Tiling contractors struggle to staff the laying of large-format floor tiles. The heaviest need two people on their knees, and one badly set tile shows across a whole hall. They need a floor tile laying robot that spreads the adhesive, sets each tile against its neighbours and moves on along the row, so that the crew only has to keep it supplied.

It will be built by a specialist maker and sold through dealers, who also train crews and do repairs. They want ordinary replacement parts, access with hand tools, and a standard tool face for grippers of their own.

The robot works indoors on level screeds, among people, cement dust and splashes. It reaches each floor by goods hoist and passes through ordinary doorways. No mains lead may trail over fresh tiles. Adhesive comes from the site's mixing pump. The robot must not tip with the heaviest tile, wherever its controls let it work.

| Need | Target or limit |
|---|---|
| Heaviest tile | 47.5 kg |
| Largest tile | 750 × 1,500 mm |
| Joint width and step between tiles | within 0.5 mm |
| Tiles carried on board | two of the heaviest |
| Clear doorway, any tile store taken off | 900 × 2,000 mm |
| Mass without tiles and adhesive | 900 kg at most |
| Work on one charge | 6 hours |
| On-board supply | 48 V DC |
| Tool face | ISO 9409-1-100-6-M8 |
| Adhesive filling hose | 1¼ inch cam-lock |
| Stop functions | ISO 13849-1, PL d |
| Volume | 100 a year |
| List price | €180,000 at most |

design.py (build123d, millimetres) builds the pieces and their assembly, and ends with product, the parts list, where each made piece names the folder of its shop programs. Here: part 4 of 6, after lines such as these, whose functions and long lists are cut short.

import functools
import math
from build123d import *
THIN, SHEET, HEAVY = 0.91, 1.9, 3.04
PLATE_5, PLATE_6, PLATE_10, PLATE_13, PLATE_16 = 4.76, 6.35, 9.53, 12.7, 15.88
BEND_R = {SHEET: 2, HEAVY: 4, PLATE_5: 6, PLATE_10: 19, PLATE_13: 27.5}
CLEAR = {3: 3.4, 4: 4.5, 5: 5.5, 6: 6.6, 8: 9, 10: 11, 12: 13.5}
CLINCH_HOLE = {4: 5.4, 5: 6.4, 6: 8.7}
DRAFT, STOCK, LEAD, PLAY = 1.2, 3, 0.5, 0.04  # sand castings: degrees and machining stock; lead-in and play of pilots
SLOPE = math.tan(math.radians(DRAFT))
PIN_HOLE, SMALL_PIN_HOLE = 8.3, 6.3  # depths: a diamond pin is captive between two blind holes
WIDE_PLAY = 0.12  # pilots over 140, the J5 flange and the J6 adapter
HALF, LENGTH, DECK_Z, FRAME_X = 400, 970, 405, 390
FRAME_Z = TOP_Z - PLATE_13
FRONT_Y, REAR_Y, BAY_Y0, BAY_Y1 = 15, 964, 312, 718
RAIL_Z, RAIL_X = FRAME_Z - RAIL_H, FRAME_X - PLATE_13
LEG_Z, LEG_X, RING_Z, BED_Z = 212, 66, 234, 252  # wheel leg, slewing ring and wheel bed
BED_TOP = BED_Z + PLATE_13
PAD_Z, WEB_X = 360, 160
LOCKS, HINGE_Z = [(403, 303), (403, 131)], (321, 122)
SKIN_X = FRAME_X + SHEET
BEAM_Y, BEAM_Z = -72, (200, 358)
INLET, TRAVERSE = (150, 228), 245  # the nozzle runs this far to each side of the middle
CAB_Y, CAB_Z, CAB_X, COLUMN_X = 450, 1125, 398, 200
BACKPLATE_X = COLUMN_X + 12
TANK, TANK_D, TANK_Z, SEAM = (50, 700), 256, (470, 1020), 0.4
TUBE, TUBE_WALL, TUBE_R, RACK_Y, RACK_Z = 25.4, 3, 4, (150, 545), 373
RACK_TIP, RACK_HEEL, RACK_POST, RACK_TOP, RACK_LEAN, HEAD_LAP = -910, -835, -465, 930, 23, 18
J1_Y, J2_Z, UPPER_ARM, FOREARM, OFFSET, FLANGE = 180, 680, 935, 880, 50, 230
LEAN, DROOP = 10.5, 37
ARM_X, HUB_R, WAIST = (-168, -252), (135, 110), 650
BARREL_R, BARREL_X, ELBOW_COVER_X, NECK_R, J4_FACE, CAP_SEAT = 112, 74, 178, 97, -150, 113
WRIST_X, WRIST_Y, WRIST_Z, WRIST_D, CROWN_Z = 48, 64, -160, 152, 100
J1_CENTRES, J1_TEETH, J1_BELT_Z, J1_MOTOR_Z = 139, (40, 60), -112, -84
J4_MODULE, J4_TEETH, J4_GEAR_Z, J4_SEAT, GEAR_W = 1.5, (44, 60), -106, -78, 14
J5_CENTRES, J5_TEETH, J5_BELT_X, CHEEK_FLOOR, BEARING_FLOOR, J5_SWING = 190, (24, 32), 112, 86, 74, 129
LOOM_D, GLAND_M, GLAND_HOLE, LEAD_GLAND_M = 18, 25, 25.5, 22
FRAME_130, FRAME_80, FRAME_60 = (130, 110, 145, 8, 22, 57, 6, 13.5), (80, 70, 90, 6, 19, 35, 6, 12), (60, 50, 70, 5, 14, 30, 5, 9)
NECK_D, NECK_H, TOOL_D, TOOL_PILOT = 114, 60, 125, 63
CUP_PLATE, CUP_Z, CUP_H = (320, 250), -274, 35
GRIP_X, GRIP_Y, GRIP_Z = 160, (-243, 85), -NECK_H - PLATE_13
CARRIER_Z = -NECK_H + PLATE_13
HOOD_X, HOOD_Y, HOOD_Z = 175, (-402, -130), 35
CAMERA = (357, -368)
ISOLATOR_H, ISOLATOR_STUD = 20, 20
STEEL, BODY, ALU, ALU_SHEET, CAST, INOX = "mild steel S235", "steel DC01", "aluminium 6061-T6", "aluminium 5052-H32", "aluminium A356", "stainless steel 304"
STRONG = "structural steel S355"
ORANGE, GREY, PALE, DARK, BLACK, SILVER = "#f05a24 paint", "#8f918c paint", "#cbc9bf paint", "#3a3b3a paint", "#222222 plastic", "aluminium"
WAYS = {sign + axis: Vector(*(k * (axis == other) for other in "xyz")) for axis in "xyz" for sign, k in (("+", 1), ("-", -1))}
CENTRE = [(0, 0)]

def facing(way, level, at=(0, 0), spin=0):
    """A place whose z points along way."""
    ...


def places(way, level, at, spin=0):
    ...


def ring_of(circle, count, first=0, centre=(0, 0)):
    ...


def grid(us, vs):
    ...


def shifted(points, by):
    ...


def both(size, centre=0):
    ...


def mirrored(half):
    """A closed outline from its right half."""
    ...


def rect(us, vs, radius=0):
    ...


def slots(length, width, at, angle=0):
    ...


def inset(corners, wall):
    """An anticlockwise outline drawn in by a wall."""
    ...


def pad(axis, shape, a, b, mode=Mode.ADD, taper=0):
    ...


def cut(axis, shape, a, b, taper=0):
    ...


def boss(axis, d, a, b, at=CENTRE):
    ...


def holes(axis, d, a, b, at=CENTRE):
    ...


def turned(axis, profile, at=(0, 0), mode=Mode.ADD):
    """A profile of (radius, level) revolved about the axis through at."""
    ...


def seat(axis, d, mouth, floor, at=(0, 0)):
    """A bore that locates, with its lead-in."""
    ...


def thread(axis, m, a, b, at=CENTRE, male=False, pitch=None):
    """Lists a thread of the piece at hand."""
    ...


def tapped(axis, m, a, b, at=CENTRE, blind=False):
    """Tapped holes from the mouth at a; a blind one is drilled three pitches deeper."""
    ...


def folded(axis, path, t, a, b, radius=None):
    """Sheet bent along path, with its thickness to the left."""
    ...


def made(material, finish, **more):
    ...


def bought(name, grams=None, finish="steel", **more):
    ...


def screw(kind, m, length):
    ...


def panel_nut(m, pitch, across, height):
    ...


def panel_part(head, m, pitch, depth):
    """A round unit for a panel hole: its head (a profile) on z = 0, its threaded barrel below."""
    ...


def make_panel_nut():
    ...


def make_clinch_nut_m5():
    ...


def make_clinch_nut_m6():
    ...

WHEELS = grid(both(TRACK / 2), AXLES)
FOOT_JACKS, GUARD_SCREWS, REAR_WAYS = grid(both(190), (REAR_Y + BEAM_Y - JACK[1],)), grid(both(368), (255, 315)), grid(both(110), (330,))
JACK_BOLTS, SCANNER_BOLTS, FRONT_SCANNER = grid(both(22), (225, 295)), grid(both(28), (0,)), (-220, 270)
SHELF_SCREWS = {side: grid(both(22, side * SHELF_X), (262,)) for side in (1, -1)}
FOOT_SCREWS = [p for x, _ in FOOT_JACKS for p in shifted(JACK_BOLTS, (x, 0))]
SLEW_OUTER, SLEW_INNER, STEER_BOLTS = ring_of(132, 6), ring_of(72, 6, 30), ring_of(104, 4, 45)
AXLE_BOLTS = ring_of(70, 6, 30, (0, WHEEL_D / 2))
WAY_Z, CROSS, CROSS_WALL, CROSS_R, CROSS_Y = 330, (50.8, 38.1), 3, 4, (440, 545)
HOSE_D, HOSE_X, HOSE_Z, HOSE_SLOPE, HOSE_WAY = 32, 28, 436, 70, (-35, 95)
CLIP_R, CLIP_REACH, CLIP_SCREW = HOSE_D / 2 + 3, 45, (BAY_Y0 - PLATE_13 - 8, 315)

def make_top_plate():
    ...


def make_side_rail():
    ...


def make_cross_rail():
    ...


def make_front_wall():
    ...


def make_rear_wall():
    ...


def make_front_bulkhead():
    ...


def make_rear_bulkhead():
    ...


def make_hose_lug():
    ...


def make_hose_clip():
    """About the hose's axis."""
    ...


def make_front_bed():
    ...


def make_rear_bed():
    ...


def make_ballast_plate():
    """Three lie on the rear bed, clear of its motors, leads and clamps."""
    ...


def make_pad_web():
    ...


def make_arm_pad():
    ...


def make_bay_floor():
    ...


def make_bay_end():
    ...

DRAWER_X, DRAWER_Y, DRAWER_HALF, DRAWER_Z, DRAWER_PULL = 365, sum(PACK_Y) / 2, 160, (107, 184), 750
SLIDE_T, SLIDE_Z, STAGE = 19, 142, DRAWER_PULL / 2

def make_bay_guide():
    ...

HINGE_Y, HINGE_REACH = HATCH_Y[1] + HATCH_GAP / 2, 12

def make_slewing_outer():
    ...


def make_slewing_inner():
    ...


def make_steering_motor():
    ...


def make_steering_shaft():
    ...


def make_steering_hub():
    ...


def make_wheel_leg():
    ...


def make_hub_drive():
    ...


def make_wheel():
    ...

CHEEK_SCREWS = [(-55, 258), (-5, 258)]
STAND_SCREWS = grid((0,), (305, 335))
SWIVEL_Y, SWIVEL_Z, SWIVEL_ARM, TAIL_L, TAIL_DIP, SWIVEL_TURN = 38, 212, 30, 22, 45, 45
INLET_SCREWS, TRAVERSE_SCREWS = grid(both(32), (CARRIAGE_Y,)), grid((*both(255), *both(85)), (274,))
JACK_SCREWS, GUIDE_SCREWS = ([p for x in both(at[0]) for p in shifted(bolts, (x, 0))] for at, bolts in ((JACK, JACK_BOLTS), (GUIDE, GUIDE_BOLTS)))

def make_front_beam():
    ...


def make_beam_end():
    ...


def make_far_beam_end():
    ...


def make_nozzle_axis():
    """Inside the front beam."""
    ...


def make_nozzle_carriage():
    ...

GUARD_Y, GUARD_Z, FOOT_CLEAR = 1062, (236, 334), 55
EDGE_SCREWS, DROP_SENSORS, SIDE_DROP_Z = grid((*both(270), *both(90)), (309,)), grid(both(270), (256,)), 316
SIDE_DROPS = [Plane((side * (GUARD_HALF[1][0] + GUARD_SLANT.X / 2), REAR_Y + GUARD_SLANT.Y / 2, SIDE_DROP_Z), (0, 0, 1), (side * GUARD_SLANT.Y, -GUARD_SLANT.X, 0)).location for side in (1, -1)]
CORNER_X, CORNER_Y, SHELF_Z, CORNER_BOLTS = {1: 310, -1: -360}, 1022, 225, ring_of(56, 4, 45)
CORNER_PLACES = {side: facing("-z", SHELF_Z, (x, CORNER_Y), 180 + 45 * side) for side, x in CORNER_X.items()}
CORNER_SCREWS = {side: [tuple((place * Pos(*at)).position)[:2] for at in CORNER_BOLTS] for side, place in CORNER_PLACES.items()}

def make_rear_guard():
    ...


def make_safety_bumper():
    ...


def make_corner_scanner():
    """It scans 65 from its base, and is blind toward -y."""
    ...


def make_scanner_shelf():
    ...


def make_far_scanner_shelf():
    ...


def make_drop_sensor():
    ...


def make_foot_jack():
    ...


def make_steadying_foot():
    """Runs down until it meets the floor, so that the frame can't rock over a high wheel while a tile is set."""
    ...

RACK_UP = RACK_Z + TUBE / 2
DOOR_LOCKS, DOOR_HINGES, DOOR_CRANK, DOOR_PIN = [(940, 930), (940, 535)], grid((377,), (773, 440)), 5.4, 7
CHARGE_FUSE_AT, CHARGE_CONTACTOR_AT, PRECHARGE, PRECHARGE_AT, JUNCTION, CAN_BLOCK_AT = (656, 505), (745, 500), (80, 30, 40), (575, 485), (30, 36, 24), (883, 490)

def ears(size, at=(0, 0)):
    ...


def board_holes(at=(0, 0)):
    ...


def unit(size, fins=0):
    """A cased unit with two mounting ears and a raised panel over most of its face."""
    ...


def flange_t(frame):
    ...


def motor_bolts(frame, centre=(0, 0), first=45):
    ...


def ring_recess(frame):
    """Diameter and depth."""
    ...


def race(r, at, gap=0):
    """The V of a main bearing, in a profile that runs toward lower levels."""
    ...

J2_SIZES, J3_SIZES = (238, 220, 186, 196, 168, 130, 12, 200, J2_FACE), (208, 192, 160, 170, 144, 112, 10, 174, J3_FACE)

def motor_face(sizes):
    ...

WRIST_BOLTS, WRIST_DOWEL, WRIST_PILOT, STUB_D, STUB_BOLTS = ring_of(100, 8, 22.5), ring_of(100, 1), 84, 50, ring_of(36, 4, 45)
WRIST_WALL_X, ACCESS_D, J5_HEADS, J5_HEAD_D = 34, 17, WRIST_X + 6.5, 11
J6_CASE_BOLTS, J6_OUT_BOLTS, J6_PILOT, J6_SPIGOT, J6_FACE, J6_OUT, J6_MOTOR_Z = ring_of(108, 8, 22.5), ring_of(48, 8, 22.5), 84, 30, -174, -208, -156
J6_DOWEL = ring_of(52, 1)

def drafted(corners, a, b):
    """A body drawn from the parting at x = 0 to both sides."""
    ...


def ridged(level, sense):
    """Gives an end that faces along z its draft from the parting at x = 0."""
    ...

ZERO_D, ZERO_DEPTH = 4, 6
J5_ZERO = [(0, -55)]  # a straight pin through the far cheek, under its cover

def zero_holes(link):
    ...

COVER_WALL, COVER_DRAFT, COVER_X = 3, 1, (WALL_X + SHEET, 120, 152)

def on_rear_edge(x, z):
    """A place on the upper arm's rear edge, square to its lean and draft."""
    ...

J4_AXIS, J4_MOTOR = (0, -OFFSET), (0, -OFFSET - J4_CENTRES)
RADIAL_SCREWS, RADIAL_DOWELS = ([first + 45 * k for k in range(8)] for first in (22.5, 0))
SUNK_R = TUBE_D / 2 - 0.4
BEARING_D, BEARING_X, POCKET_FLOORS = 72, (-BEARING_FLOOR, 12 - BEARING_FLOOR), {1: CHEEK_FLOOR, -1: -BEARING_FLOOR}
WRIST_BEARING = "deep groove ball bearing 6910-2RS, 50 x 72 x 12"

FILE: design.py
@bought(WRIST_BEARING, 55)
def make_bearing_inner():
    with BuildPart() as part:
        turned("x", [(25, BEARING_X[0]), (25, BEARING_X[1]), (29, BEARING_X[1]), *race(29, sum(BEARING_X) / 2), (29, BEARING_X[0])])
    return part.part


STUB_X, STUB_BORE = (3 - WRIST_X, -BEARING_FLOOR - 4), 22


@made("steel C45", "blackened steel")
def make_wrist_stub():
    with BuildPart() as part:
        turned("x", [(STUB_BORE / 2, STUB_X[0], -1), (STUB_D / 2 - 0.01, STUB_X[0], -1), (STUB_D / 2 - 0.01, -BEARING_FLOOR), (28, -BEARING_FLOOR), (28, STUB_X[1], -LEAD), (STUB_BORE / 2, STUB_X[1], -2)])
        holes("x", CLEAR[5], *STUB_X, STUB_BOLTS)
    return part.part


WRIST_BORE, WRIST_RIM, WRIST_SIDE, CROWN_SCREWS, WRIST_EXIT = 84, 26, -137, grid(both(20), (12,)), (0, -28)


def wrist_outer():
    with BuildPart() as part:
        drafted([(-WRIST_Y, -146), (WRIST_Y, -146), (WRIST_Y, WRIST_Y, WRIST_Y), (-WRIST_Y, WRIST_Y, WRIST_Y)], -WRIST_X - STOCK, WRIST_X + STOCK)
        turned("z", [(0, -150), (WRIST_D / 2 - 1, -150), (WRIST_D / 2 - 1, -70, 150), (84, -10), (84, 70), (0, 70)], mode=Mode.INTERSECT)
        turned("z", [(0, WRIST_Z - 6), (WRIST_D / 2, WRIST_Z - 6), (WRIST_D / 2, -146, 3), (46, -127), (0, -126)])
        ridged(WRIST_Z - STOCK - 2, -1)
    return part.part


def wrist_core():
    with BuildPart() as part:
        pad("z", rect(both(WRIST_WALL_X - 1.5), both(WRIST_Y - 9), 10), -136, WRIST_RIM + 10)
        drafted(rect(both(90), (WRIST_RIM, 110), 6), 1.5 - WRIST_WALL_X, WRIST_WALL_X - 1.5)
        turned("z", [(0, -211), (WRIST_BORE / 2 - 3, -211), (WRIST_BORE / 2 - 3, -132), (0, -130)])
        ridged(-210, -1)
    return part.part


def wrist_casting():
    return wrist_outer() - wrist_core()


@made(CAST, SILVER)
def make_wrist_body():
    with BuildPart() as part:
        add(wrist_casting())
        holes("z", WRIST_D + 4, WRIST_Z, WRIST_Z - 10)
        seat("z", WRIST_BORE, WRIST_Z, -140)
        for side in (1, -1):
            cut("x", rect(both(80), (WRIST_SIDE, 80)), side * WRIST_X, side * WRIST_D / 2)
        seat("x", WRIST_PILOT, WRIST_X, WRIST_X - 4)
        seat("x", STUB_D, -WRIST_X, STUB_X[0])
        holes("x", 22, -WRIST_X, -30)
        holes("y", 16, WRIST_Y - 12, WRIST_Y + 1, [WRIST_EXIT])  # gripper cable
        add(Cylinder(LEAD_CLEAT_M / 2, 24, mode=Mode.PRIVATE).moved(WRIST_CLIP), mode=Mode.SUBTRACT)  # tapped M4 for its clip
        holes("x", CLEAR[8], WRIST_X, WRIST_WALL_X, WRIST_BOLTS)
        holes("x", ACCESS_D, -WRIST_X, WRIST_WALL_X, WRIST_BOLTS)  # lets the screws in, and faces their seats
        tapped("x", 5, STUB_X[0], 1.5 - WRIST_WALL_X, STUB_BOLTS)
        tapped("z", 5, WRIST_Z, WRIST_Z + 12, J6_CASE_BOLTS, True)
        tapped("y", 4, -WRIST_Y - 1, 12 - WRIST_Y, CROWN_SCREWS)
        holes("x", 8.02, WRIST_X, 0, WRIST_DOWEL)
        holes("x", ZERO_D, -WRIST_X, ZERO_DEPTH - WRIST_X, J5_ZERO)
        zero_holes("wrist")
    return part.part


@made("PA12", BLACK)
def make_wrist_cap():
    y, w = WRIST_Y + 3.5, COVER_WALL
    crown = [(-y, -5), (y, -5), (y, CROWN_Z, y), (-y, CROWN_Z, y)]
    with BuildPart() as part:
        pad("x", crown, 1 - WRIST_X, WRIST_X - 1)
        cut("x", [(u, v - 10 * (v < 0), r) for u, v, r in inset(crown, w)], 1 + w - WRIST_X, WRIST_X - 1 - w)
        cut("x", rect(both(WRIST_Y + 0.5), (-90, WRIST_Y + 0.5), WRIST_Y + 0.5), -WRIST_X, WRIST_X)
        boss("y", 10, -y + 1, -math.sqrt(WRIST_Y ** 2 - 7 ** 2) + 15 * SLOPE, CROWN_SCREWS)
        holes("y", CLEAR[4], -y, 0, CROWN_SCREWS)
    return part.part


@made(ALU, SILVER)
def make_j6_adapter():
    spigot = WRIST_BORE / 2 - WIDE_PLAY
    with BuildPart() as part:
        turned("z", [(FRAME_60[1] / 2, J6_MOTOR_Z, -LEAD), (spigot, J6_MOTOR_Z, -LEAD), (spigot, WRIST_Z), (WRIST_D / 2, WRIST_Z, -LEAD), (WRIST_D / 2, -166), (68, J6_FACE), (J6_PILOT / 2, J6_FACE, -LEAD), (J6_PILOT / 2, J6_FACE + 6),
                     (FRAME_60[1] / 2, J6_FACE + 6)])
        holes("z", CLEAR[5], J6_FACE, WRIST_Z, J6_CASE_BOLTS)
        tapped("z", 5, J6_MOTOR_Z, J6_FACE + 6, motor_bolts(FRAME_60))
    return part.part


TOOL_BOLTS, TOOL_DOWEL, TOOL_T = ring_of(100, 6, 30), [(50, 0)], FLANGE + J6_OUT


@made("steel C45", "steel")
def make_tool_flange():
    """ISO 9409-1-100-6-M8, its face on z = 0."""
    with BuildPart() as part:
        turned("z", [(TOOL_PILOT / 2, 0, -LEAD), (TOOL_D / 2, 0, -LEAD), (TOOL_D / 2, TOOL_T, -LEAD), (J6_SPIGOT / 2, TOOL_T, -LEAD), (J6_SPIGOT / 2, 13), (TOOL_PILOT / 2, 13)])
        holes("z", CLEAR[6], 13, TOOL_T, J6_OUT_BOLTS)
        holes("z", 4.98, TOOL_T - SMALL_PIN_HOLE, TOOL_T, J6_DOWEL)
        tapped("z", 8, 0, TOOL_T, TOOL_BOLTS)
        holes("z", 7.98, 0, PIN_HOLE, TOOL_DOWEL)
        zero_holes("tool")
    return part.part


# ---------------------------------------------------------------- Gripper, from the flange face

CUP_UNDER, POST_FOOT = CUP_Z - PLATE_13, CUP_Z + ISOLATOR_H
POSTS = [(side * x, y) for side in (1, -1) for x, y in ((200, -228), (238, -198))]
STAY_TOP, STAY_FOOT = (138, 64), (228, 208)
STAY_TOPS, STAY_FEET = ([(side * x, y) for side in (1, -1)] for x, y in (STAY_TOP, STAY_FOOT))
STAY_RUN = math.dist(STAY_TOP, STAY_FOOT)
CUPS, VIBRATORS = grid(both(205), (-120, 130)), grid(both(288), both(184))
VIBRATOR_SCREWS = grid((0,), both(45))
# Four stops stand round each cup, just clear of its flattened lip, so that its pull bends neither tile nor plate
STOP_REACH = 56
TILE_STOPS = [p for cup in CUPS for p in shifted(grid(both(STOP_REACH), both(STOP_REACH)), cup)] + grid((-150, 20, 150), (-238,))
STANDS, LEVEL_POST, BEAM_WINDOWS = grid(both(250), (-32,)), (268, 58), [(-300, -4), (300, -8)]
STAND_FOOT, STAND_H = grid(both(25), (26,)), 92

CARRIER_SCREWS, BOX_SCREWS, BOX_BACK = grid(both(110), (-222, -152)), grid(both(GRIP_X - 14), (-105, 5)), 25
BOX_FLOOR, TRAY_SCREWS = CUP_Z + 6, grid((-190, -15), (CUP_Z + 24,))
# Camera slides, under the hood: the side that each runs out to, and its lane
LANES, CAMERA_STROKE, SLIDE_H, CHAIN_Y = {1: -336, -1: -366}, 270, 16, 24
OUTRIGGER_SCREWS, RAIL_SCREWS, CHAIN_SCREW = grid((-144, -122), (0,)), grid((-60, 40, 140), (0,)), (26, CHAIN_Y)
HOOD_FRONT_SCREWS, HOOD_SIDE_SCREW = grid(both(90), (CARRIER_Z - PLATE_13 / 2,)), (-150, CARRIER_Z - PLATE_13 / 2)
HOOD_INNER = HOOD_X - SHEET
GRIP_BUTTON, GRIP_KNOB, BOX_WAY, HEAD_WAYS = (75, -200), (-32, -205), (-150, -218), [(0, -190), (-85, 0)]
VACUUM_PUMP, VALVE, RESERVOIR, SWITCH = (70, 110, 85), (40, 90, 45), (60, 150, 60), (40, 70, 30)
VACUUM_PUMP_AT, VALVE_AT, RESERVOIR_AT, SWITCH_AT, GRIP_BOARD_AT = (-95, -55), (-10, -60), (60, -110), (122, -90), (-68, -178)
JUNCTION_AT = (122, -190)
TRAY_EARS = ears(VACUUM_PUMP, VACUUM_PUMP_AT) + ears(VALVE, VALVE_AT) + ears(RESERVOIR, RESERVOIR_AT) + ears(SWITCH, SWITCH_AT) + ears(JUNCTION, JUNCTION_AT)


@made(ALU, SILVER)
def make_gripper_neck():
    spigot = TOOL_PILOT / 2 - PLAY / 2
    with BuildPart() as part:
        turned("z", [(20, 5, -LEAD), (spigot, 5, -LEAD), (spigot, 0), (NECK_D / 2, 0, -LEAD), (NECK_D / 2, -NECK_H, -LEAD), (41, -NECK_H, -LEAD), (41, -12), (20, -12)])
        holes("z", CLEAR[8], -NECK_H, 0, TOOL_BOLTS)
        holes("z", 8.02, -PIN_HOLE, 0, TOOL_DOWEL)
    return part.part


@made(ALU, SILVER)
def make_head_plate():
    with BuildPart() as part:
        pad("z", rect(both(GRIP_X), GRIP_Y, 8), GRIP_Z, -NECK_H)
        holes("z", 70, GRIP_Z, -NECK_H)
        holes("z", CLEAR[8], GRIP_Z, -NECK_H, TOOL_BOLTS)
        holes("z", CLEAR[4], GRIP_Z, -NECK_H, BOX_SCREWS)
        holes("z", 24, GRIP_Z, -NECK_H, HEAD_WAYS[:1])
        tapped("z", LEAD_GLAND_M, -NECK_H, GRIP_Z, HEAD_WAYS[1:])  # for the gland of the gripper's lead
        tapped("z", 8, -NECK_H, GRIP_Z, CARRIER_SCREWS + STAY_TOPS)
    return part.part


@made(ALU, SILVER)
def make_camera_carrier():
    front = HOOD_Y[0] + SHEET
    with BuildPart() as part:
        pad("z", mirrored([(HOOD_INNER, front, 4), (HOOD_INNER, -246, 8), (225, -246, 10), (256, -216, 10), (256, -180, 10), (HOOD_INNER, -180), (HOOD_INNER, HOOD_Y[1], 4)]), -NECK_H, CARRIER_Z)
        cut("z", rect(both(130), (-296, -255), 15), -NECK_H, CARRIER_Z)
        cut("z", rect(both(80), (-230, -150), 15), -NECK_H, CARRIER_Z)
        holes("z", CLEAR[8], -NECK_H, CARRIER_Z, CARRIER_SCREWS + POSTS)
        tapped("z", 4, CARRIER_Z, -NECK_H, [(side * x, lane + side * y) for side, lane in LANES.items() for x, y in RAIL_SCREWS + [CHAIN_SCREW]])
        tapped("y", 4, front, front + 10, HOOD_FRONT_SCREWS, True)
        for side in (1, -1):
            tapped("x", 4, side * HOOD_INNER, side * (HOOD_INNER - 10), [HOOD_SIDE_SCREW], True)
    return part.part


@made(ALU_SHEET, "#e4e2de paint")
def make_camera_hood():
    foot, bend = -NECK_H + 1, SHEET + BEND_R[SHEET]
    with BuildPart() as part:
        folded("y", [(HOOD_X, foot), (HOOD_X, HOOD_Z), (-HOOD_X, HOOD_Z), (-HOOD_X, foot)], SHEET, HOOD_Y[0] + bend + 2, HOOD_Y[1])
        folded("x", [(HOOD_Y[0] + 20, HOOD_Z), (HOOD_Y[0], HOOD_Z), (HOOD_Y[0], foot)], SHEET, bend + 0.5 - HOOD_X, HOOD_X - bend - 0.5)
        for side, step in ((1, -345), (-1, -296)):
            cut("x", [(HOOD_Y[0], foot), (-176, foot), (-176, 2, 12), (step, 2, 8), (step, 20), (HOOD_Y[0], 20)], side * HOOD_INNER, side * HOOD_X)
        holes("y", CLEAR[4], HOOD_Y[0], HOOD_Y[0] + SHEET, HOOD_FRONT_SCREWS)
        holes("x", CLEAR[4], -HOOD_X, HOOD_X, [HOOD_SIDE_SCREW])
    return part.part


LIGHT_SCREWS, CAMERA_SCREWS = grid((0,), both(35)), grid(both(19), (0,))
RIB_X, RIB_WALL, RIB_R = (-100, 268), 1.5, 2.5
RIB_SCREWS = grid((-80, 110, 245), (0,))
LASER_D, LASER_AT = 18, (-58, 0)  # the lasers' barrel, from the lens: a base of 58 for 280 of height
CAMERA_SLIDE = "miniature lead screw slide 28 wide, stroke 270, 60 N, self-locking, with closed-loop stepper motor 24 V 10 W, CAN"
CARRIAGE_X = (-156, -110)


@bought(CAMERA_SLIDE, 420, "blackened steel")
def make_camera_slide():
    tail, nose = CARRIAGE_X
    with BuildPart() as part:
        pad("x", mirrored([(6, 0), (8, 8)]), tail, nose + CAMERA_STROKE)
        pad("x", rect(both(14), (0, 78)), tail - 15, tail)
        pad("x", rect(both(14), (50, 78), 3), tail, tail + 45)  # motor
        pad("x", rect(both(14), (0, SLIDE_H - 4)), nose + CAMERA_STROKE, nose + CAMERA_STROKE + 10)
        holes("z", CLEAR[4], 0, 8, RAIL_SCREWS)
        holes("z", 8, 3.5, 8, RAIL_SCREWS)
    return part.part


@bought(CAMERA_SLIDE, 70)
def make_camera_carriage():
    with BuildPart() as part:
        pad("x", rect(both(13.5), (2, SLIDE_H)), *CARRIAGE_X)
        cut("x", mirrored([(6.05, 0), (8.05, 8.05)]), *CARRIAGE_X)
        tapped("z", 5, SLIDE_H, 8.05, OUTRIGGER_SCREWS)
    return part.part


def eye(side):
    """The camera's axis, from its slide."""
    return (CAMERA[0], side * (CAMERA[1] - LANES[side]))


def outrigger(side):
    x, y = eye(side)
    with BuildPart() as part:
        pad("z", [(CARRIAGE_X[0] + 1, -13, 3), (235, -13, 20), (290, y - 30, 20), (x, y - 30), (x, y + 36), (290, max(y + 36, 14), 20), (235, 13, 20), (CARRIAGE_X[0] + 1, 13, 3)], 0, PLATE_6)
        boss("z", 88, 0, PLATE_6, [(x, y)])
        holes("z", 24, 0, PLATE_6, [(x, y)])
        holes("z", LASER_D + 2, 0, PLATE_6, shifted([LASER_AT], (x, y)))
        holes("z", CLEAR[5], 0, PLATE_6, OUTRIGGER_SCREWS)
        holes("z", CLEAR[4], 0, PLATE_6, shifted(LIGHT_SCREWS + CAMERA_SCREWS, (x, y)))
        tapped("z", 5, PLATE_6, 0, RIB_SCREWS)
    return part.part


@made(ALU, SILVER)
def make_outrigger():
    return outrigger(1)


@made(ALU, SILVER)
def make_far_outrigger():
    return outrigger(-1)


@made(ALU, "#9a9a9c paint")
def make_outrigger_rib():
    with BuildPart() as part:
        pad("x", rect(both(TUBE / 2), (PLATE_6, PLATE_6 + TUBE), RIB_R), *RIB_X)
        cut("x", rect(both(TUBE / 2 - RIB_WALL), (PLATE_6 + RIB_WALL, PLATE_6 + TUBE - RIB_WALL), RIB_R - RIB_WALL), *RIB_X)
        holes("z", CLEAR[5], PLATE_6, PLATE_6 + RIB_WALL, RIB_SCREWS)
        holes("z", 11, PLATE_6 + TUBE - RIB_WALL, PLATE_6 + TUBE, RIB_SCREWS)
    return part.part


@bought("industrial camera with 70 degree lens and line lasers for height, 0.1 mm, 5 W, power over Ethernet", 380, "#d9d7d3 paint")
def make_camera():
    """Sees a corner of the held tile and its neighbours: the laser lines across the joints give their width and step."""
    with BuildPart() as part:
        pad("z", rect((-26, 30), both(25), 10), 0, 36)
        pad("z", rect((-72, 30), both(25), 10), 36, 56)
        boss("z", 22, -5, 0)
        boss("z", LASER_D, -20, 36, [LASER_AT])  # reaches through the outrigger, down beside the ring light
        tapped("z", 4, 0, 9, CAMERA_SCREWS)
    return part.part


@bought("LED ring light 84, 24 V 6 W", 130, BLACK)
def make_ring_light():
    with BuildPart() as part:
        turned("z", [(27, 0), (42, 0), (42, -20, -2), (30, -20)])
        tapped("z", 4, 0, -9, LIGHT_SCREWS)
    return part.part


CHAIN = "energy chain 12 x 16, R23, 330 long, with end brackets"
CHAIN_ENDS, CHAIN_LOOP, CHAIN_TOP = (15, -152), -226, 58


@bought(CHAIN, 50, BLACK)
def make_energy_chain():
    run = lambda gap: [(CHAIN_ENDS[1], CHAIN_TOP - gap), (CHAIN_LOOP + gap, CHAIN_TOP - gap), (CHAIN_LOOP + gap, gap), (CHAIN_ENDS[0], gap)]
    with BuildPart() as part:
        folded("y", run(0), 12, *both(8, CHAIN_Y), 16)
        with BuildPart(mode=Mode.SUBTRACT):
            folded("y", run(2), 8, *both(6, CHAIN_Y), 18)
        pad("z", rect((CHAIN_ENDS[0], CHAIN_SCREW[0] + 7), both(8, CHAIN_Y)), 0, 2)
        holes("z", CLEAR[4], 0, 2, [CHAIN_SCREW])
    return part.part


@bought(CHAIN, 10, BLACK)
def make_chain_bracket():
    start, foot = CHAIN_ENDS[1], SLIDE_H + PLATE_6
    with BuildPart() as part:
        pad("z", rect((start, -114), (-8, CHAIN_Y - 6)), foot, foot + 2)
        pad("x", rect((CHAIN_Y - 8, CHAIN_Y - 6), (foot, CHAIN_TOP)), start, start + 12)
        pad("x", rect(both(8, CHAIN_Y), (CHAIN_TOP - 12, CHAIN_TOP)), start, start + 12)
        cut("x", rect(both(6, CHAIN_Y), (CHAIN_TOP - 10, CHAIN_TOP - 2)), start, start + 12)
        holes("z", CLEAR[5], foot, foot + 2, OUTRIGGER_SCREWS)
    return part.part


@made(ALU_SHEET, ORANGE)
def make_gripper_box():
    corner, bend = 10, SHEET + BEND_R[SHEET]
    with BuildPart() as part:
        folded("z", [(-GRIP_X, BOX_BACK), (-GRIP_X, GRIP_Y[0]), (GRIP_X, GRIP_Y[0]), (GRIP_X, BOX_BACK)], SHEET, BOX_FLOOR, GRIP_Z - bend - 2, corner)
        for path in ([(GRIP_X, GRIP_Z - 20), (GRIP_X, GRIP_Z), (GRIP_X - 24, GRIP_Z)], [(24 - GRIP_X, GRIP_Z), (-GRIP_X, GRIP_Z), (-GRIP_X, GRIP_Z - 20)]):
            folded("y", path, SHEET, GRIP_Y[0] + 45, BOX_BACK)
        holes("z", CLINCH_HOLE[4], GRIP_Z, GRIP_Z - SHEET, BOX_SCREWS)
        holes("x", CLEAR[4], -GRIP_X, GRIP_X, TRAY_SCREWS)
        cut("x", slots(64, 14, [BOX_WAY]), -GRIP_X, GRIP_X)  # hoses and cables
        holes("y", 22.5, GRIP_Y[0], GRIP_Y[0] + SHEET, [GRIP_BUTTON])
        holes("x", 22.5, GRIP_X - SHEET, GRIP_X, [GRIP_KNOB])
    return part.part


@made(ALU_SHEET, ORANGE)
def make_gripper_tray():
    x, bend = GRIP_X - SHEET, SHEET + BEND_R[SHEET]
    with BuildPart() as part:
        folded("y", [(-x, BOX_FLOOR + 28), (-x, BOX_FLOOR), (x, BOX_FLOOR), (x, BOX_FLOOR + 28)], SHEET, GRIP_Y[0] + 13, BOX_BACK - bend - 2)
        folded("x", [(0, BOX_FLOOR), (BOX_BACK, BOX_FLOOR), (BOX_BACK, GRIP_Z - 10)], SHEET, bend + 0.5 - x, x - bend - 0.5)
        holes("x", CLINCH_HOLE[4], -x, x, TRAY_SCREWS)
        holes("z", CLINCH_HOLE[4], BOX_FLOOR + SHEET, BOX_FLOOR, TRAY_EARS)
        holes("z", 4.2, BOX_FLOOR, BOX_FLOOR + SHEET, board_holes(GRIP_BOARD_AT))
    return part.part


@bought("diaphragm vacuum pump 24 V 40 W, -80 kPa, with filter and rubber feet", 900, "#33363b paint")
def make_vacuum_pump():
    return unit(VACUUM_PUMP, 3)


@bought("vacuum valve block 24 V 5 W, with check valve, vent valve and vacuum switch", 300, "#2f5fa8 plastic")
def make_valve_block():
    return unit(VALVE)


@bought("vacuum reservoir 0.4 l", 260, SILVER)
def make_reservoir():
    return unit(RESERVOIR)


@bought("Ethernet switch 24 V 15 W, with two powered ports", 140, "#33363b paint")
def make_camera_switch():
    return unit(SWITCH)


@bought("junction block 24 V 10 A for CAN and Ethernet, with six fused 1 A taps", 70, BLACK)
def make_junction_block():
    return unit(JUNCTION)


@made(ALU, SILVER)
def make_gripper_post():
    length = -NECK_H - POST_FOOT
    with BuildPart() as part:
        turned("z", [(0, 0), (12.7, 0, -1), (12.7, length, -1), (0, length)])
        tapped("z", 8, 0, ISOLATOR_STUD + 3, blind=True)
        tapped("z", 8, length, length - 20, blind=True)
    return part.part


@made(STRONG, "zinc steel")
def make_gripper_stay():
    with BuildPart() as part:
        folded("y", [(-24, GRIP_Z - PLATE_10), (34, GRIP_Z - PLATE_10), (STAY_RUN - 38, POST_FOOT), (STAY_RUN + 20, POST_FOOT)], PLATE_10, -12.5, 12.5)
        holes("z", CLEAR[8], GRIP_Z - PLATE_10, GRIP_Z)
        holes("z", CLEAR[8], POST_FOOT, POST_FOOT + PLATE_10, [(STAY_RUN, 0)])
    return part.part


@bought("tear-proof rubber buffer 30 x 20, M8 stud and thread", 45, "black rubber")
def make_isolator():
    with BuildPart() as part:
        turned("z", [(0, 0), (15, 0), (15, 2), (13, ISOLATOR_H / 2), (15, ISOLATOR_H - 2), (15, ISOLATOR_H), (4, ISOLATOR_H), (4, ISOLATOR_H + ISOLATOR_STUD, -0.6), (0, ISOLATOR_H + ISOLATOR_STUD)])
        thread("z", 8, ISOLATOR_H, ISOLATOR_H + ISOLATOR_STUD, male=True)
        tapped("z", 8, 0, 12)
    return part.part


@bought("ISO7040 M8")
def make_lock_nut():
    with BuildPart() as part:
        add(panel_nut(8, None, 13, 6.8))
        turned("z", [(4, 6.8), (6.1, 6.8), (5.2, 9.2), (4, 9.2)])
    return part.part


@made(ALU, SILVER)
def make_cup_plate():
    with BuildPart() as part:
        pad("z", rect(both(CUP_PLATE[0]), both(CUP_PLATE[1]), 6), CUP_UNDER, CUP_Z)
        for ys in ((-205, -15), (45, 215)):
            cut("z", rect(both(135), ys, 25), CUP_UNDER, CUP_Z)
        holes("z", 50, CUP_UNDER, CUP_Z, grid(both(190), (-52, 55)))
        holes("z", 20, CUP_UNDER, CUP_Z, BEAM_WINDOWS)  # the rangefinders look through
        holes("z", CLEAR[8], CUP_UNDER, CUP_Z, POSTS + STAY_FEET + [LEVEL_POST])
        holes("z", CLEAR[6], CUP_UNDER, CUP_Z, [p for at in VIBRATORS for p in shifted(VIBRATOR_SCREWS, at)])
        tapped("z", 12, CUP_Z, CUP_UNDER, CUPS)
        tapped("z", 6, CUP_Z, CUP_UNDER, TILE_STOPS)
        tapped("z", 5, CUP_Z, CUP_UNDER, [p for at in STANDS for p in shifted(STAND_FOOT, at)])
    return part.part


@bought("suction cup 125, NBR, sealed M12 stem with 6 mm push-in fitting", 240, "black rubber")
def make_suction_cup():
    with BuildPart() as part:
        turned("z", [(2, PLATE_13 + 20), (5, PLATE_13 + 20), (5, PLATE_13), (6, PLATE_13), (6, 0), (32, 0), (34, -14), (62.5, 2 - CUP_H), (62.5, -CUP_H), (59, -CUP_H), (30, -20), (2, -20)])
        thread("z", 12, 0, PLATE_13, male=True)
    return part.part


@bought("vibration motor 24 V 30 W, 4000 rpm", 850, BLACK)
def make_vibrator():
    with BuildPart() as part:
        pad("y", [(-30, 0), (30, 0), (30, 46, 30), (-30, 46, 30)], -62, 62)
        fillet(part.edges().filter_by(lambda e: abs(e.center().Y) > 61 and e.center().Z > 1), 3)
        tapped("z", 6, 0, 12, VIBRATOR_SCREWS)
    return part.part


@bought("support pin 16 x 26 with M6 stud and plastic tip", 22, "stainless steel")
def make_tile_stop():
    return panel_part([(8, 0), (8, 26, -1.5), (0, 26)], 6, 1, 11)


SHADE_SCREWS, FINDER_SCREWS = grid((-30, -16), (STAND_H - 18,)), grid(both(10), (26,))


@made(ALU_SHEET, SILVER)
def make_sensor_stand():
    with BuildPart() as part:
        folded("x", [(40, STAND_H), (0, STAND_H), (0, 0), (40, 0)], HEAVY, -40, 40)
        cut("y", slots(38, 12, grid(both(20), (40,)), 90), 0, HEAVY)
        holes("z", CLEAR[5], 0, HEAVY, STAND_FOOT)
        holes("z", 11, STAND_H - HEAVY, STAND_H, STAND_FOOT)
        holes("z", CLINCH_HOLE[4], STAND_H, STAND_H - HEAVY, FINDER_SCREWS)
        holes("y", CLINCH_HOLE[4], 0, HEAVY, SHADE_SCREWS)
    return part.part


@bought("laser rangefinder 24 V 2 W, 0.05 mm, CAN", 110, "#c8c8cc paint")
def make_rangefinder():
    """Finds the tile in the rack, checks that it sits on the stops, and gauges bed and laid tiles while the gripper is empty."""
    with BuildPart() as part:
        pad("z", rect((-16, 58), (8, 40), 3), 0, 18)
        pad("z", rect((42, 58), (8, 40), 3), -14, 0)
        holes("z", CLEAR[4], 0, 18, FINDER_SCREWS)
    return part.part


@made(ALU_SHEET, "#d8d2c8 paint")
def make_sensor_shade():
    with BuildPart() as part:
        folded("x", [(95, 178), (-HEAVY, 178), (-HEAVY, STAND_H - 26)], HEAVY, -66, -4)
        holes("y", CLEAR[4], -HEAVY, 0, SHADE_SCREWS)
    return part.part


@made(ALU, SILVER)
def make_level_post():
    with BuildPart() as part:
        turned("z", [(0, 0), (24, 0, -LEAD), (24, 5, -1), (11, 5), (11, 66, -LEAD), (0, 66)])
        tapped("z", 8, 0, 16, blind=True)
        tapped("z", 6, 66, 52, blind=True)
    return part.part


@bought("two-axis inclinometer 24 V 1 W, 0.01 degrees, CAN, M6 stud", 80, "#d5dcf0 paint")
def make_inclinometer():
    return panel_part([(15, 0), (15, 40, -2), (0, 40)], 6, 1, 10)


# ---------------------------------------------------------------- Holds for the arm's cables, on both sides of J1, J2, J3, J5 and J6
# A cleat is two shells that one screw draws shut on two cables. Its z runs along the screw, its y along the cables, toward the tool.

CLEAT_L, CLEAT_W, CLEAT_H, CLEAT_PITCH, CLEAT_M, CLEAT_SEAT = 50, 16, 26, 26, 6, 32
LEAD_CLEAT_L, LEAD_CLEAT_H, LEAD_CLEAT_PITCH, LEAD_CLEAT_M, WRIST_LEADS = 32, 16, 16, 4, (9, 10)
PAD_CLEAT_AT, FORK_CLEAT_AT = (-74, 76), (36, 126)
PAD_CLEATS = [facing("-z", PAD_Z - PLATE_16 - k * CLEAT_H, PAD_CLEAT_AT, 35) for k in range(2)]
LEDGE_AT, LEDGE_Z = (-15, -28), 77
LEDGE_CLEAT = facing("+z", LEDGE_Z, LEDGE_AT)
LOOM_EAR, LOOM_EAR_X = Pos(0, 276, -12) * Rot(-30, 0, 0), -122
EAR_CLEAT = LOOM_EAR * facing("-y", 0, (LOOM_EAR_X, 0), 190)
FENCE_Z, FENCE_H, FENCE_GAP, FENCE_FOOT, FENCE_SCREWS = 168, 30, 2, (-50, 40), [(0, 0), (0, -40)]
FENCE = on_rear_edge(-203, FENCE_Z)
FENCE_TAPS, ARM_CLEAT = [FENCE * Pos(at) for at in FENCE_SCREWS], FENCE * facing("+z", HEAVY, FENCE_SCREWS[0], 180)
BARREL_PAD_R, BARREL_PAD_L, BARREL_PAD_TURN = BARREL_R + 4, 54, -45
BARREL_PAD = Rot(BARREL_PAD_TURN, 0, 0) * Pos(0, 0, BARREL_PAD_R) * Rot(0, -DRAFT, 0) * Pos(-BARREL_PAD_L / 2, 0, 0)
ELBOW_CLEAT = BARREL_PAD * Rot(0, 0, -30)
FORK_CLEAT = facing("-x", -BEARING_FLOOR, FORK_CLEAT_AT)
GROMMET_X, GROMMET_WAYS = (STUB_X[0] - 13, STUB_X[0] - 1), grid((0,), both(5))
# A clip lays the gripper's lead along the wrist's back, where the fork's root passes over it
LEAD_CLIP_R, LEAD_CLIP_T, LEAD_CLIP_W, LEAD_CLIP_REACH, LEAD_CLIP_Z = 7, 2, 12, 13, -95
WRIST_CLIP = Pos(0, WRIST_Y, LEAD_CLIP_Z) * Rot(0, 0, DRAFT) * facing("+y", 0, (-LEAD_CLIP_REACH, 0))


def twin_cleat(cables, length=CLEAT_L, height=CLEAT_H, pitch=CLEAT_PITCH, m=CLEAT_M):
    with BuildPart() as part:
        pad("y", rect(both(length / 2), (0, height), 2), *both(CLEAT_W / 2))
        for d, x in zip(cables, both(pitch / 2)):
            holes("y", d, *both(CLEAT_W / 2), [(x, height / 2)])
        holes("z", CLEAR[m], 0, height)
    return part.part


@bought("twin cable cleat for 2 x 18, rubber-lined, with steel cover plate, for M6", 30, BLACK)
def make_loom_cleat():
    return twin_cleat((LOOM_D, LOOM_D))


@bought("twin cable cleat for 18 and 14, rubber-lined, with steel cover plate, for M6", 32, BLACK)
def make_reducing_cleat():
    return twin_cleat((LOOM_D, 14))


@bought("twin cable cleat for 9 and 10, rubber-lined, with steel cover plate, for M4", 12, BLACK)
def make_lead_cleat():
    return twin_cleat(WRIST_LEADS[::-1], LEAD_CLEAT_L, LEAD_CLEAT_H, LEAD_CLEAT_PITCH, LEAD_CLEAT_M)


@bought("rubber-lined P-clip 10 x 12, for M4", 6, "zinc steel")
def make_lead_clip():
    """About its screw."""
    way, band = [(LEAD_CLIP_REACH, LEAD_CLIP_R)], both(LEAD_CLIP_W / 2)
    with BuildPart() as part:
        boss("y", 2 * LEAD_CLIP_R, *band, way)
        pad("y", rect((band[0], LEAD_CLIP_REACH), (0, LEAD_CLIP_T)), *band)
        holes("y", WRIST_LEADS[1], *band, way)
        holes("z", CLEAR[LEAD_CLEAT_M], 0, LEAD_CLIP_T)
    return part.part


@bought("slit two-way cable grommet for a 22 hole, for 9 and 10", 3, "black rubber", material="TPE")
def make_lead_grommet():
    with BuildPart() as part:
        boss("x", STUB_BORE + 0.4, *GROMMET_X)  # the bore squeezes it onto the leads
        chamfer(part.edges().filter_by(GeomType.CIRCLE), LEAD)
        for d, at in zip(WRIST_LEADS, GROMMET_WAYS):
            holes("x", d, *GROMMET_X, [at])
    return part.part


@made(BODY, "#cfcfd6 paint")
def make_loom_fence():
    """On the upper arm's rear edge, with y down it: keeps the J2 loops on the hub's rim, which winds them up as the arm leans forward."""
    x, bent = -CLEAT_L / 2 - BEND_R[HEAVY] - HEAVY, BEND_R[HEAVY] + HEAVY
    _, hub_y, hub_z = (FENCE.inverse() * Pos(FENCE.position.X + x, 0, 0)).position
    top, end = FENCE_FOOT
    with BuildPart() as part:
        boss("x", 2 * (FENCE_H - hub_z), x, x + HEAVY, [(hub_y, hub_z)])
        holes("x", 2 * (FENCE_GAP - hub_z), x, x + HEAVY, [(hub_y, hub_z)])
        pad("x", rect((hub_y, hub_y + 2 * HUB_R[0]), (hub_z, 2 * FENCE_H)), x, x + HEAVY, Mode.INTERSECT)
        fillet(part.edges().filter_by(Axis.X).group_by(Axis.Z)[0], 12)
        pad("x", rect((end, hub_y), (FENCE_GAP, FENCE_H)), x, x + HEAVY)
        folded("y", [(x, FENCE_H), (x, 0), (CLEAT_L / 2, 0)], HEAVY, top, end)
        cut("x", slots(2 * (bent + 4), 4, [(end + 2, 0)], 90), x, x + HEAVY)  # bend relief
        holes("z", CLEAR[CLEAT_M], 0, HEAVY, FENCE_SCREWS)
    return part.part


# ---------------------------------------------------------------- Links, and the record of what is put where

BODIES, JOINS, STEPS, COPIES = {"chassis": []}, [], [], {}
HERE, FAR = Location(), 1500
# Groups that are built on the bench: the group they go into, and the way they come
GROUPS = {}


def direction(place, way):
    return tuple(round(v, 6) + 0 for v in (place * Pos(way)).position - place.position)


class Link:
    """One body, or several alike, with its frame. The lines of the assembly stand in the order of work."""

    def __init__(self, frames, group=None):
        self.frames, self.group = frames, group

    def aside(self, group, way=None, first=None):
        """The same body within a bench group; with way, a new group that is fitted from there. first."""
        if way:
            along = direction(next(iter(self.frames.values())), WAYS[way])
            GROUPS[group] = (self.group, {"path": [first, [v * FAR for v in along]]} if first else {"from": along, "travel": FAR})
        return Link(self.frames, group)

    def put(self, make, way="+z", at=HERE, travel=FAR, then=None, **joins):
        """way: in the link's frame; "out" or "in" along the piece's own z; "with" the step before; "wound". then: a second way, or the further moves for a place."""
        name, shape = (make.title, make()) if callable(make) else make
        spots = [(body, frame, frame * place) for body, frame in self.frames.items() for place in (at if isinstance(at, list) else [at])]
        before = STEPS[-len(spots):]
        for k, (body, frame, place) in enumerate(spots):
            COPIES[name] = COPIES.get(name, 0) + 1
            copy = f"{name}-{COPIES[name]}"
            BODIES.setdefault(body, []).append(copy)
            for kind, others in joins.items():
                mates = others[k] if isinstance(others, list) else others
                JOINS.extend([copy, mate, kind] for mate in ([mates] if isinstance(mates, str) else mates))
            if way == "with":
                before[k][1]["put"].append(copy)
            elif way == "wound":
                STEPS.append((self.group, {"put": [copy], "in_place": "wound"}))
            else:
                along = direction(place, WAYS["+z" if way == "out" else "-z"]) if way in ("out", "in") else direction(frame, WAYS[way])
                onward = then(place.position) if callable(then) else then and [[v * FAR for v in direction(frame, WAYS[then])]]
                moves = {"path": [[v * travel for v in along], *onward]} if then else {"from": along, "travel": travel}
                STEPS.append((self.group, {"put": [copy], **moves}))
        return [shape.moved(place) for _, _, place in spots]

    def screws(self, kind, m, length, way, level=None, at=CENTRE, then=None):
        """way: where the heads face, or a list of places."""
        return self.put((f"{kind} screw M{m}x{length}", screw(kind, m, length)), "out", way if level is None else places(way, level, at), length + 2, then)

    def cap(self, *sizes):
        return self.screws("Cap", *sizes)

    def button(self, *sizes, then=None):
        return self.screws("Button", *sizes, then=then)

    def sunk(self, *sizes):
        return self.screws("Sunk", *sizes)


def numbered(name, *numbers):
    return [f"{name}-{n}" for n in numbers]


def order_of(group=None):
    """The steps of a group; a bench group goes in where its last piece is listed."""
    def child(owner):
        while owner and GROUPS[owner][0] != group:
            owner = GROUPS[owner][0]
        return owner

    last = {child(owner): k for k, (owner, _) in enumerate(STEPS)}
    steps = []
    for k, (owner, step) in enumerate(STEPS):
        if owner == group:
            steps.append(step)
        elif child(owner) and last[child(owner)] == k:
            steps += [{"group": child(owner), "steps": order_of(child(owner))}, {"put": ["@" + child(owner)], **GROUPS[child(owner)][1]}]
    return steps


WAIST_AT = Pos(0, J1_Y, 0)
SHOULDER = WAIST_AT * Pos(0, 0, J2_Z)
UPPER = SHOULDER * Rot(LEAN, 0, 0)
LEVEL_ELBOW = Pos((UPPER * Pos(0, 0, UPPER_ARM)).position)
ELBOW = LEVEL_ELBOW * Rot(-DROOP, 0, 0)
FORE = ELBOW * Pos(0, -OFFSET, 0)
FORK = FORE * Pos(0, 0, -FOREARM)
WRIST = Pos(FORK.position)
TOOL = WRIST * Pos(0, 0, -FLANGE)
CORNERS = [Pos(x, y, 0) * Rot(0, 0, 180 * (x < 0)) for x, y in WHEELS]
LOCK_PLACES, DOOR_LOCK_PLACES = places("+x", SKIN_X, LOCKS), places("+x", CAB_X + SHEET, DOOR_LOCKS)
CLIP = Pos(HOSE_X, *CLIP_SCREW) * Rot(HOSE_SLOPE - 90, 0, 0) * Pos(0, CLIP_REACH, 0)
SWIVEL = Pos(INLET[0], SWIVEL_Y, 0) * Rot(0, 0, SWIVEL_TURN)


def reaching(tile):
    """The six joints, from the drawn pose, that set the cups on that place."""
    wrist = tile * Pos(0, 0, FLANGE - CUP_UNDER + CUP_H)
    out, forearm = wrist.position - SHOULDER.position, math.hypot(FOREARM, OFFSET)
    bearing = lambda rise, run: math.degrees(math.atan2(rise, run))
    angle = lambda a, b, c: math.degrees(math.acos((a * a + b * b - c * c) / (2 * a * b)))
    swing, lean = bearing(out.X, -out.Y), bearing(math.hypot(out.X, out.Y), out.Z) - angle(UPPER_ARM, out.length, forearm)
    droop = angle(UPPER_ARM, forearm, out.length) - lean - bearing(OFFSET, FOREARM)
    hand = (Rot(0, 0, swing) * Rot(-droop, 0, 0)).inverse() * wrist
    x, y, z = direction(hand, WAYS["+z"])
    roll, pitch = bearing(x, -y), bearing(math.hypot(x, y), z)
    x, y, _ = direction((Rot(0, 0, roll) * Rot(pitch, 0, 0)).inverse() * hand, WAYS["+x"])
    return {f"J{k}": round(value, 2) + 0 for k, value in enumerate((swing, lean - LEAN, DROOP - droop - lean + LEAN, roll, pitch - DROOP, bearing(y, x)), 1)}


if __name__ == "__main__":
    link = lambda body, frame=HERE: Link({body: frame})
    chassis, spreader, hatch = link("chassis"), link("spreader"), link("hatch")
    corners = [Link({"chassis": frame}) for frame in CORNERS]
    steer, wheels = (Link({f"{name} {k}": frame for k, frame in enumerate(CORNERS, 1)}) for name in ("steer", "wheel"))
    locks = Link({f"lock {k}": frame for k, frame in enumerate(LOCK_PLACES, 1)})
    base, turret, upper, elbow = link("chassis", WAIST_AT), link("turret", SHOULDER), link("upper arm", UPPER), link("elbow", ELBOW)
    forearm, fork, wrist, tool, pump = link("forearm", FORE), link("forearm", FORK), link("wrist", WRIST), link("tool", TOOL), link("chassis", Pos(*TANK, 0))

    beam, trough, rack, tank = chassis.aside("front beam", "-y"), spreader.aside("trough", "-z"), chassis.aside("tile rack", "-x"), pump.aside("tank", "+y")
    cabinet, side = chassis.aside("cabinet", "+z"), chassis.aside("hatch side", "+x")
    column, far_frame = cabinet.aside("near column", "-y"), cabinet.aside("far frame", "-x")
    near, far, mast = cabinet.aside("near backplate", "+x"), cabinet.aside("far backplate", "-x"), cabinet.aside("lidar", "+z")
    waist, j1, j2 = turret.aside("turret", "+z"), turret.aside("J1 drive", "+z"), turret.aside("J2 cartridge", "-x")
    housing, boom, hood, shell = elbow.aside("elbow", "+x"), upper.aside("upper arm", "-x"), turret.aside("turret gland plate", "+z"), elbow.aside("elbow gland plate", "+x")
    lid = boom.aside("arm plate", "+x")
    j3, j4_drive, j4 = housing.aside("J3 cartridge", "-x"), housing.aside("J4 drive", "+z"), housing.aside("J4 cartridge", "-z")
    j5, j5_unit, hand = fork.aside("J5 drive", "+x"), wrist.aside("J5 cartridge", "+x"), wrist.aside("wrist", "-z")
    j6, tray, cups, eyes = wrist.aside("J6 cartridge", "-z"), tool.aside("gripper tray", "-z"), tool.aside("cup plate", "-z"), tool.aside("camera carrier", "+z")
    box, pedestal = tool.aside("gripper box", "-z"), base.aside("arm base", "+z")
    j4_flange, j5_flange, j6_flange = forearm.aside("forearm flange", "-z"), j5_unit.aside("J5 flange", "-x"), tool.aside("tool flange", "-z")
    guard, tank_lid = chassis.aside("rear guard", "+y"), tank.aside("tank lid", "+z")
    shelf, far_shelf = chassis.aside("corner scanner", "+y"), chassis.aside("far corner scanner", "+y")
    stub = link("wrist", FORK)
    door, swivel = link("door").aside("near door", "+x", (0, -20, 0)), link("swivel", SWIVEL)
    door_locks = Link({f"door lock {k}": frame for k, frame in enumerate(DOOR_LOCK_PLACES, 1)}, door.group)
    nozzle, drawer, feet = link("nozzle", Pos(INLET[0], 0, 0)), link("drawer", Pos(0, DRAWER_Y, 0)), Link({f"foot {k}": Pos(*at, 0) for k, at in enumerate(FOOT_JACKS, 1)})
    inside = lambda body, frame, bench: Link({body: frame}, bench.group)

    at_corners = lambda points, level, way: [frame * place for frame in CORNERS for place in places(way, level, points)]
    sides = lambda level, at: places("+x", level, at) + places("-x", -level, at)
    inward = lambda level, at: places("-x", level, at) + places("+x", -level, at)
    pair = lambda x, y=0, z=0: [Pos(x, y, z), Pos(-x, y, z)]
    along = lambda x, y, z, x_dir, z_dir: Plane((x, y, z), x_dir, z_dir).location
    sin, cos = (lambda a: math.sin(math.radians(a))), (lambda a: math.cos(math.radians(a)))

    round_tube = lambda z, angles=RADIAL_SCREWS, r=SUNK_R: [Pos(0, 0, z) * Rot(0, 0, a) * facing("+x", r) for a in angles]

    j1_motor, j2_motor, j3_motor = facing("-z", J1_MOTOR_Z, (0, J1_CENTRES)), facing("-x", motor_face(J2_SIZES)), facing("-x", motor_face(J3_SIZES), spin=45)
    j4_motor, j5_motor, j6_motor = facing("-z", J4_SEAT, J4_MOTOR), facing("+x", CHEEK_FLOOR, (0, J5_CENTRES)), facing("-z", J6_MOTOR_Z)
    flange_screws = lambda motor, frame: [motor * place for place in places("-z", -flange_t(frame), motor_bolts(frame))]
    round_pilot = lambda motor, frame: motor * Pos(0, 0, ring_recess(frame)[1] / 2)
    mesh, j4_axis, waist_axis = 180 / J4_TEETH[0], Pos(*J4_AXIS, 0), Pos(0, 0, -J2_Z)
    j1_pinion, j4_pinion, j5_pinion = facing("-z", J1_BELT_Z, (0, J1_CENTRES)), Pos(*J4_MOTOR, J4_GEAR_Z) * Rot(0, 0, -mesh), facing("+x", J5_BELT_X, (0, J5_CENTRES))
    hub_screw = lambda frame, z: facing("+y", frame[4] / 2 + 6, (0, z))
    plate_x, tray_z = BACKPLATE_X + SHEET, BOX_FLOOR + SHEET
    slides = {side: Pos(0, lane, CARRIER_Z) * Rot(0, 0, 90 - 90 * side) for side, lane in LANES.items()}
    on_slides = lambda level, at: [slide * place for slide in slides.values() for place in places("+z", level, at)]
    carried = lambda place: Link({f"camera {k}": TOOL * slide * place(side) for k, (side, slide) in enumerate(slides.items(), 1)}, eyes.group)
    carriages, cameras = carried(lambda side: HERE), carried(lambda side: Pos(*eye(side), SLIDE_H))
    runners = [Pos(0, DRAWER_Y, SLIDE_Z) * Rot(a, 0, 0) * Pos(0, -DRAWER_HALF - SLIDE_T, 0) for a in (0, 180)]
    on_runners = lambda level, at: [runner * place for runner in runners for place in places("+y", level, at)]
    through_hatch = lambda at: [(0, math.copysign(30, DRAWER_Y - at.Y), 0), (FAR, 0, 0)]
    stands = [Pos(*at, CUP_Z) for at in STANDS]
    on_stands = lambda way, level, at: [stand * place for stand in stands for place in places(way, level, at)]
    stays = [Pos(*top, 0) * Rot(0, 0, math.degrees(math.atan2(foot[1] - top[1], foot[0] - top[0]))) for top, foot in zip(STAY_TOPS, STAY_FEET)]
    hinges = [Pos(SKIN_X, HINGE_Y, z) for z in HINGE_Z]
    door_hinges = [along(x, CAB_Y, z, (0, -1, 0), (0, 0, -1)) for x, z in DOOR_HINGES]
    leaners = [Pos(RACK_HEEL, y, RACK_UP) * Rot(0, RACK_LEAN, 0) for y in RACK_Y]
    MARKED = [f"{name}-1" for name in ("Arm base", "Turret", "Upper arm", "Elbow", "Forearm flange", "Wrist body", "Tool flange")]

    assembly = Compound(children=[
        # Frame
        *chassis.put(make_bay_floor),  # Bay floor
        *chassis.put(make_front_bulkhead, "-y", Pos(0, BAY_Y0 - PLATE_13, 0), weld="Bay floor-1"),  # Front bulkhead
        *chassis.put(make_hose_lug, weld="Front bulkhead-1"),  # Hose lug
        *chassis.put(make_rear_bulkhead, "+y", Pos(0, BAY_Y1, 0), weld="Bay floor-1"),  # Rear bulkhead
        *chassis.put(make_bay_end, "-x", weld=("Bay floor-1", "Front bulkhead-1", "Rear bulkhead-1")),  # Bay end
        *chassis.put(make_bay_guide, "+z", runners, weld=("Bay floor-1", "Bay end-1")),  # Bay guide
        *chassis.put(make_front_bed, "-y", weld="Front bulkhead-1"),  # Front bed
        *chassis.put(make_rear_bed, "+y", weld="Rear bulkhead-1"),  # Rear bed
        *chassis.put(make_ballast_plate, "+z", [Pos(0, 0, BED_TOP + k * PLATE_16) for k in range(3)], weld=["Rear bed-1", *numbered("Ballast plate", 1, 2)]),  # Ballast plate
        *chassis.put(make_pad_web, "+z", [Pos(WEB_X, 0, 0), Pos(-WEB_X - PLATE_6, 0, 0)], weld=("Front bed-1", "Front bulkhead-1")),  # Pad web
        *base.put(make_arm_pad, weld=("Pad web-1", "Pad web-2", "Front bulkhead-1")),  # Arm pad
        *chassis.put(make_side_rail, "+z", [Pos(RAIL_X, 0, 0), Pos(-FRAME_X, 0, 0)], weld=("Front bulkhead-1", "Rear bulkhead-1")),  # Side rail
        *chassis.put(make_front_wall, "-y", weld=("Front bed-1", "Side rail-1", "Side rail-2", "Arm pad-1")),  # Front wall
        *chassis.put(make_rear_wall, "+y", weld=("Rear bed-1", "Side rail-1", "Side rail-2")),  # Rear wall
        *chassis.put(make_cross_rail, "+z", [Pos(0, y, FRAME_Z) for y in CROSS_Y], weld=("Side rail-1", "Side rail-2")),  # Cross rail
        *chassis.put(make_top_plate, weld=("Side rail-1", "Side rail-2", "Front wall-1", "Rear wall-1")),  # Top plate
        *chassis.put(make_hose_clip, "+y", CLIP, 60, "+z"),  # Hose clip
        *chassis.button(6, 12, "-x", HOSE_X + HOSE_D / 2, [CLIP_SCREW]),  # Button screw M6x12
        *base.put(make_reducing_cleat, "out", PAD_CLEATS[0], 40, lambda at: [(0, -40, 0), (0, 0, -FAR)]),  # Reducing cleat
        *base.put(make_loom_cleat, "out", PAD_CLEATS[1], 14, lambda at: [(0, -40, 0), (0, 0, -FAR)]),  # Loom cleat
        *base.cap(CLEAT_M, 65, [PAD_CLEATS[1] * Pos(0, 0, CLEAT_H)]),  # Cap screw M6x65
        # Wheel modules
        *chassis.put(make_slewing_outer, "-z", CORNERS),  # Slewing outer
        *steer.put(make_slewing_inner, "with"),  # Slewing inner
        *chassis.button(8, 30, at_corners(SLEW_OUTER, RING_Z, "-z")),  # Button screw M8x30
        *chassis.put(make_steering_motor, "+z", [frame * Pos(0, 0, BED_TOP) for frame in CORNERS]),  # Steering motor
        *steer.put(make_steering_shaft, "with", Pos(0, 0, BED_TOP)),  # Steering shaft
        *chassis.cap(6, 18, at_corners(STEER_BOLTS, BED_TOP + 9, "+z")),  # Cap screw M6x18
        *steer.put(make_steering_hub, "-z"),  # Steering hub
        *steer.put(make_wheel_leg, "-z"),  # Wheel leg
        *steer.cap(8, 35, "-z", LEG_Z, SLEW_INNER),  # Cap screw M8x35
        *steer.put(make_hub_drive, "+x"),  # Hub drive
        *wheels.put(make_wheel, "with"),  # Wheel
        *steer.cap(8, 25, "-x", -LEG_X - PLATE_13, AXLE_BOLTS),  # Cap screw M8x25
        # Rear guard
        *chassis.put(make_foot_jack, "+y", places("+z", 0, FOOT_JACKS, 180)),  # Foot jack
        *feet.put(make_steadying_foot, "with"),  # Steadying foot
        *chassis.cap(6, 16, "+y", REAR_Y + 6, FOOT_SCREWS),  # Cap screw M6x16
        *shelf.put(make_scanner_shelf),  # Scanner shelf
        *shelf.put(make_corner_scanner, "out", CORNER_PLACES[1]),  # Corner scanner
        *shelf.button(5, 12, "+z", SHELF_Z + PLATE_5, CORNER_SCREWS[1]),  # Button screw M5x12
        *far_shelf.put(make_far_scanner_shelf),  # Far scanner shelf
        *far_shelf.put(make_corner_scanner, "out", CORNER_PLACES[-1]),  # Corner scanner
        *far_shelf.button(5, 12, "+z", SHELF_Z + PLATE_5, CORNER_SCREWS[-1]),  # Button screw M5x12
        *chassis.cap(6, 16, "+y", REAR_Y + PLATE_5, SHELF_SCREWS[1] + SHELF_SCREWS[-1]),  # Cap screw M6x16
        *guard.put(make_rear_guard),  # Rear guard
        *guard.put(make_clinch_nut_m5, "out", places("-y", GUARD_Y - HEAVY, EDGE_SCREWS), press="Rear guard-1"),  # Clinch nut m5
        *guard.put(make_drop_sensor, "out", places("+y", GUARD_Y, DROP_SENSORS) + [place * Pos(0, 0, HEAVY) for place in SIDE_DROPS]),  # Drop sensor
        *guard.put(make_panel_nut, "out", places("-y", GUARD_Y - HEAVY, DROP_SENSORS)),  # Panel nut
        *guard.put(make_panel_nut, "out", [place * Rot(180, 0, 0) for place in SIDE_DROPS], 45, "+z"),  # Panel nut
        *guard.put(make_safety_bumper, "+y"),  # Safety bumper
        *guard.cap(5, 12, "+y", GUARD_Y + 4, EDGE_SCREWS),  # Cap screw M5x12
        *chassis.cap(6, 14, "+y", REAR_Y + HEAVY, GUARD_SCREWS),  # Cap screw M6x14
        # Spreader
        *chassis.put(make_nozzle_axis, "-y"),  # Nozzle axis
        *nozzle.put(make_nozzle_carriage, "with"),  # Nozzle carriage
        *chassis.cap(6, 12, "-y", FRONT_Y - 6, TRAVERSE_SCREWS),  # Cap screw M6x12
        *beam.put(make_front_beam),  # Front beam
        *beam.put(make_clinch_nut_m6, "out", places("+y", BEAM_Y + HEAVY, JACK_SCREWS + GUIDE_SCREWS), press="Front beam-1"),  # Clinch nut m6
        *beam.put(make_clinch_nut_m5, "out", places("+y", BEAM_Y + HEAVY, STAND_SCREWS + shifted(SCANNER_BOLTS, FRONT_SCANNER)), press="Front beam-1"),  # Clinch nut m5
        *beam.put(make_beam_end, "+x", Pos(FRAME_X, 0, 0), weld="Front beam-1"),  # Beam end
        *beam.put(make_far_beam_end, "-x", Pos(-FRAME_X - HEAVY, 0, 0), weld="Front beam-1"),  # Far beam end
        *beam.put(make_clinch_nut_m5, "out", inward(FRAME_X, CHEEK_SCREWS), 15, "+y", press=["Beam end-1"] * 2 + ["Far beam end-1"] * 2),  # Clinch nut m5
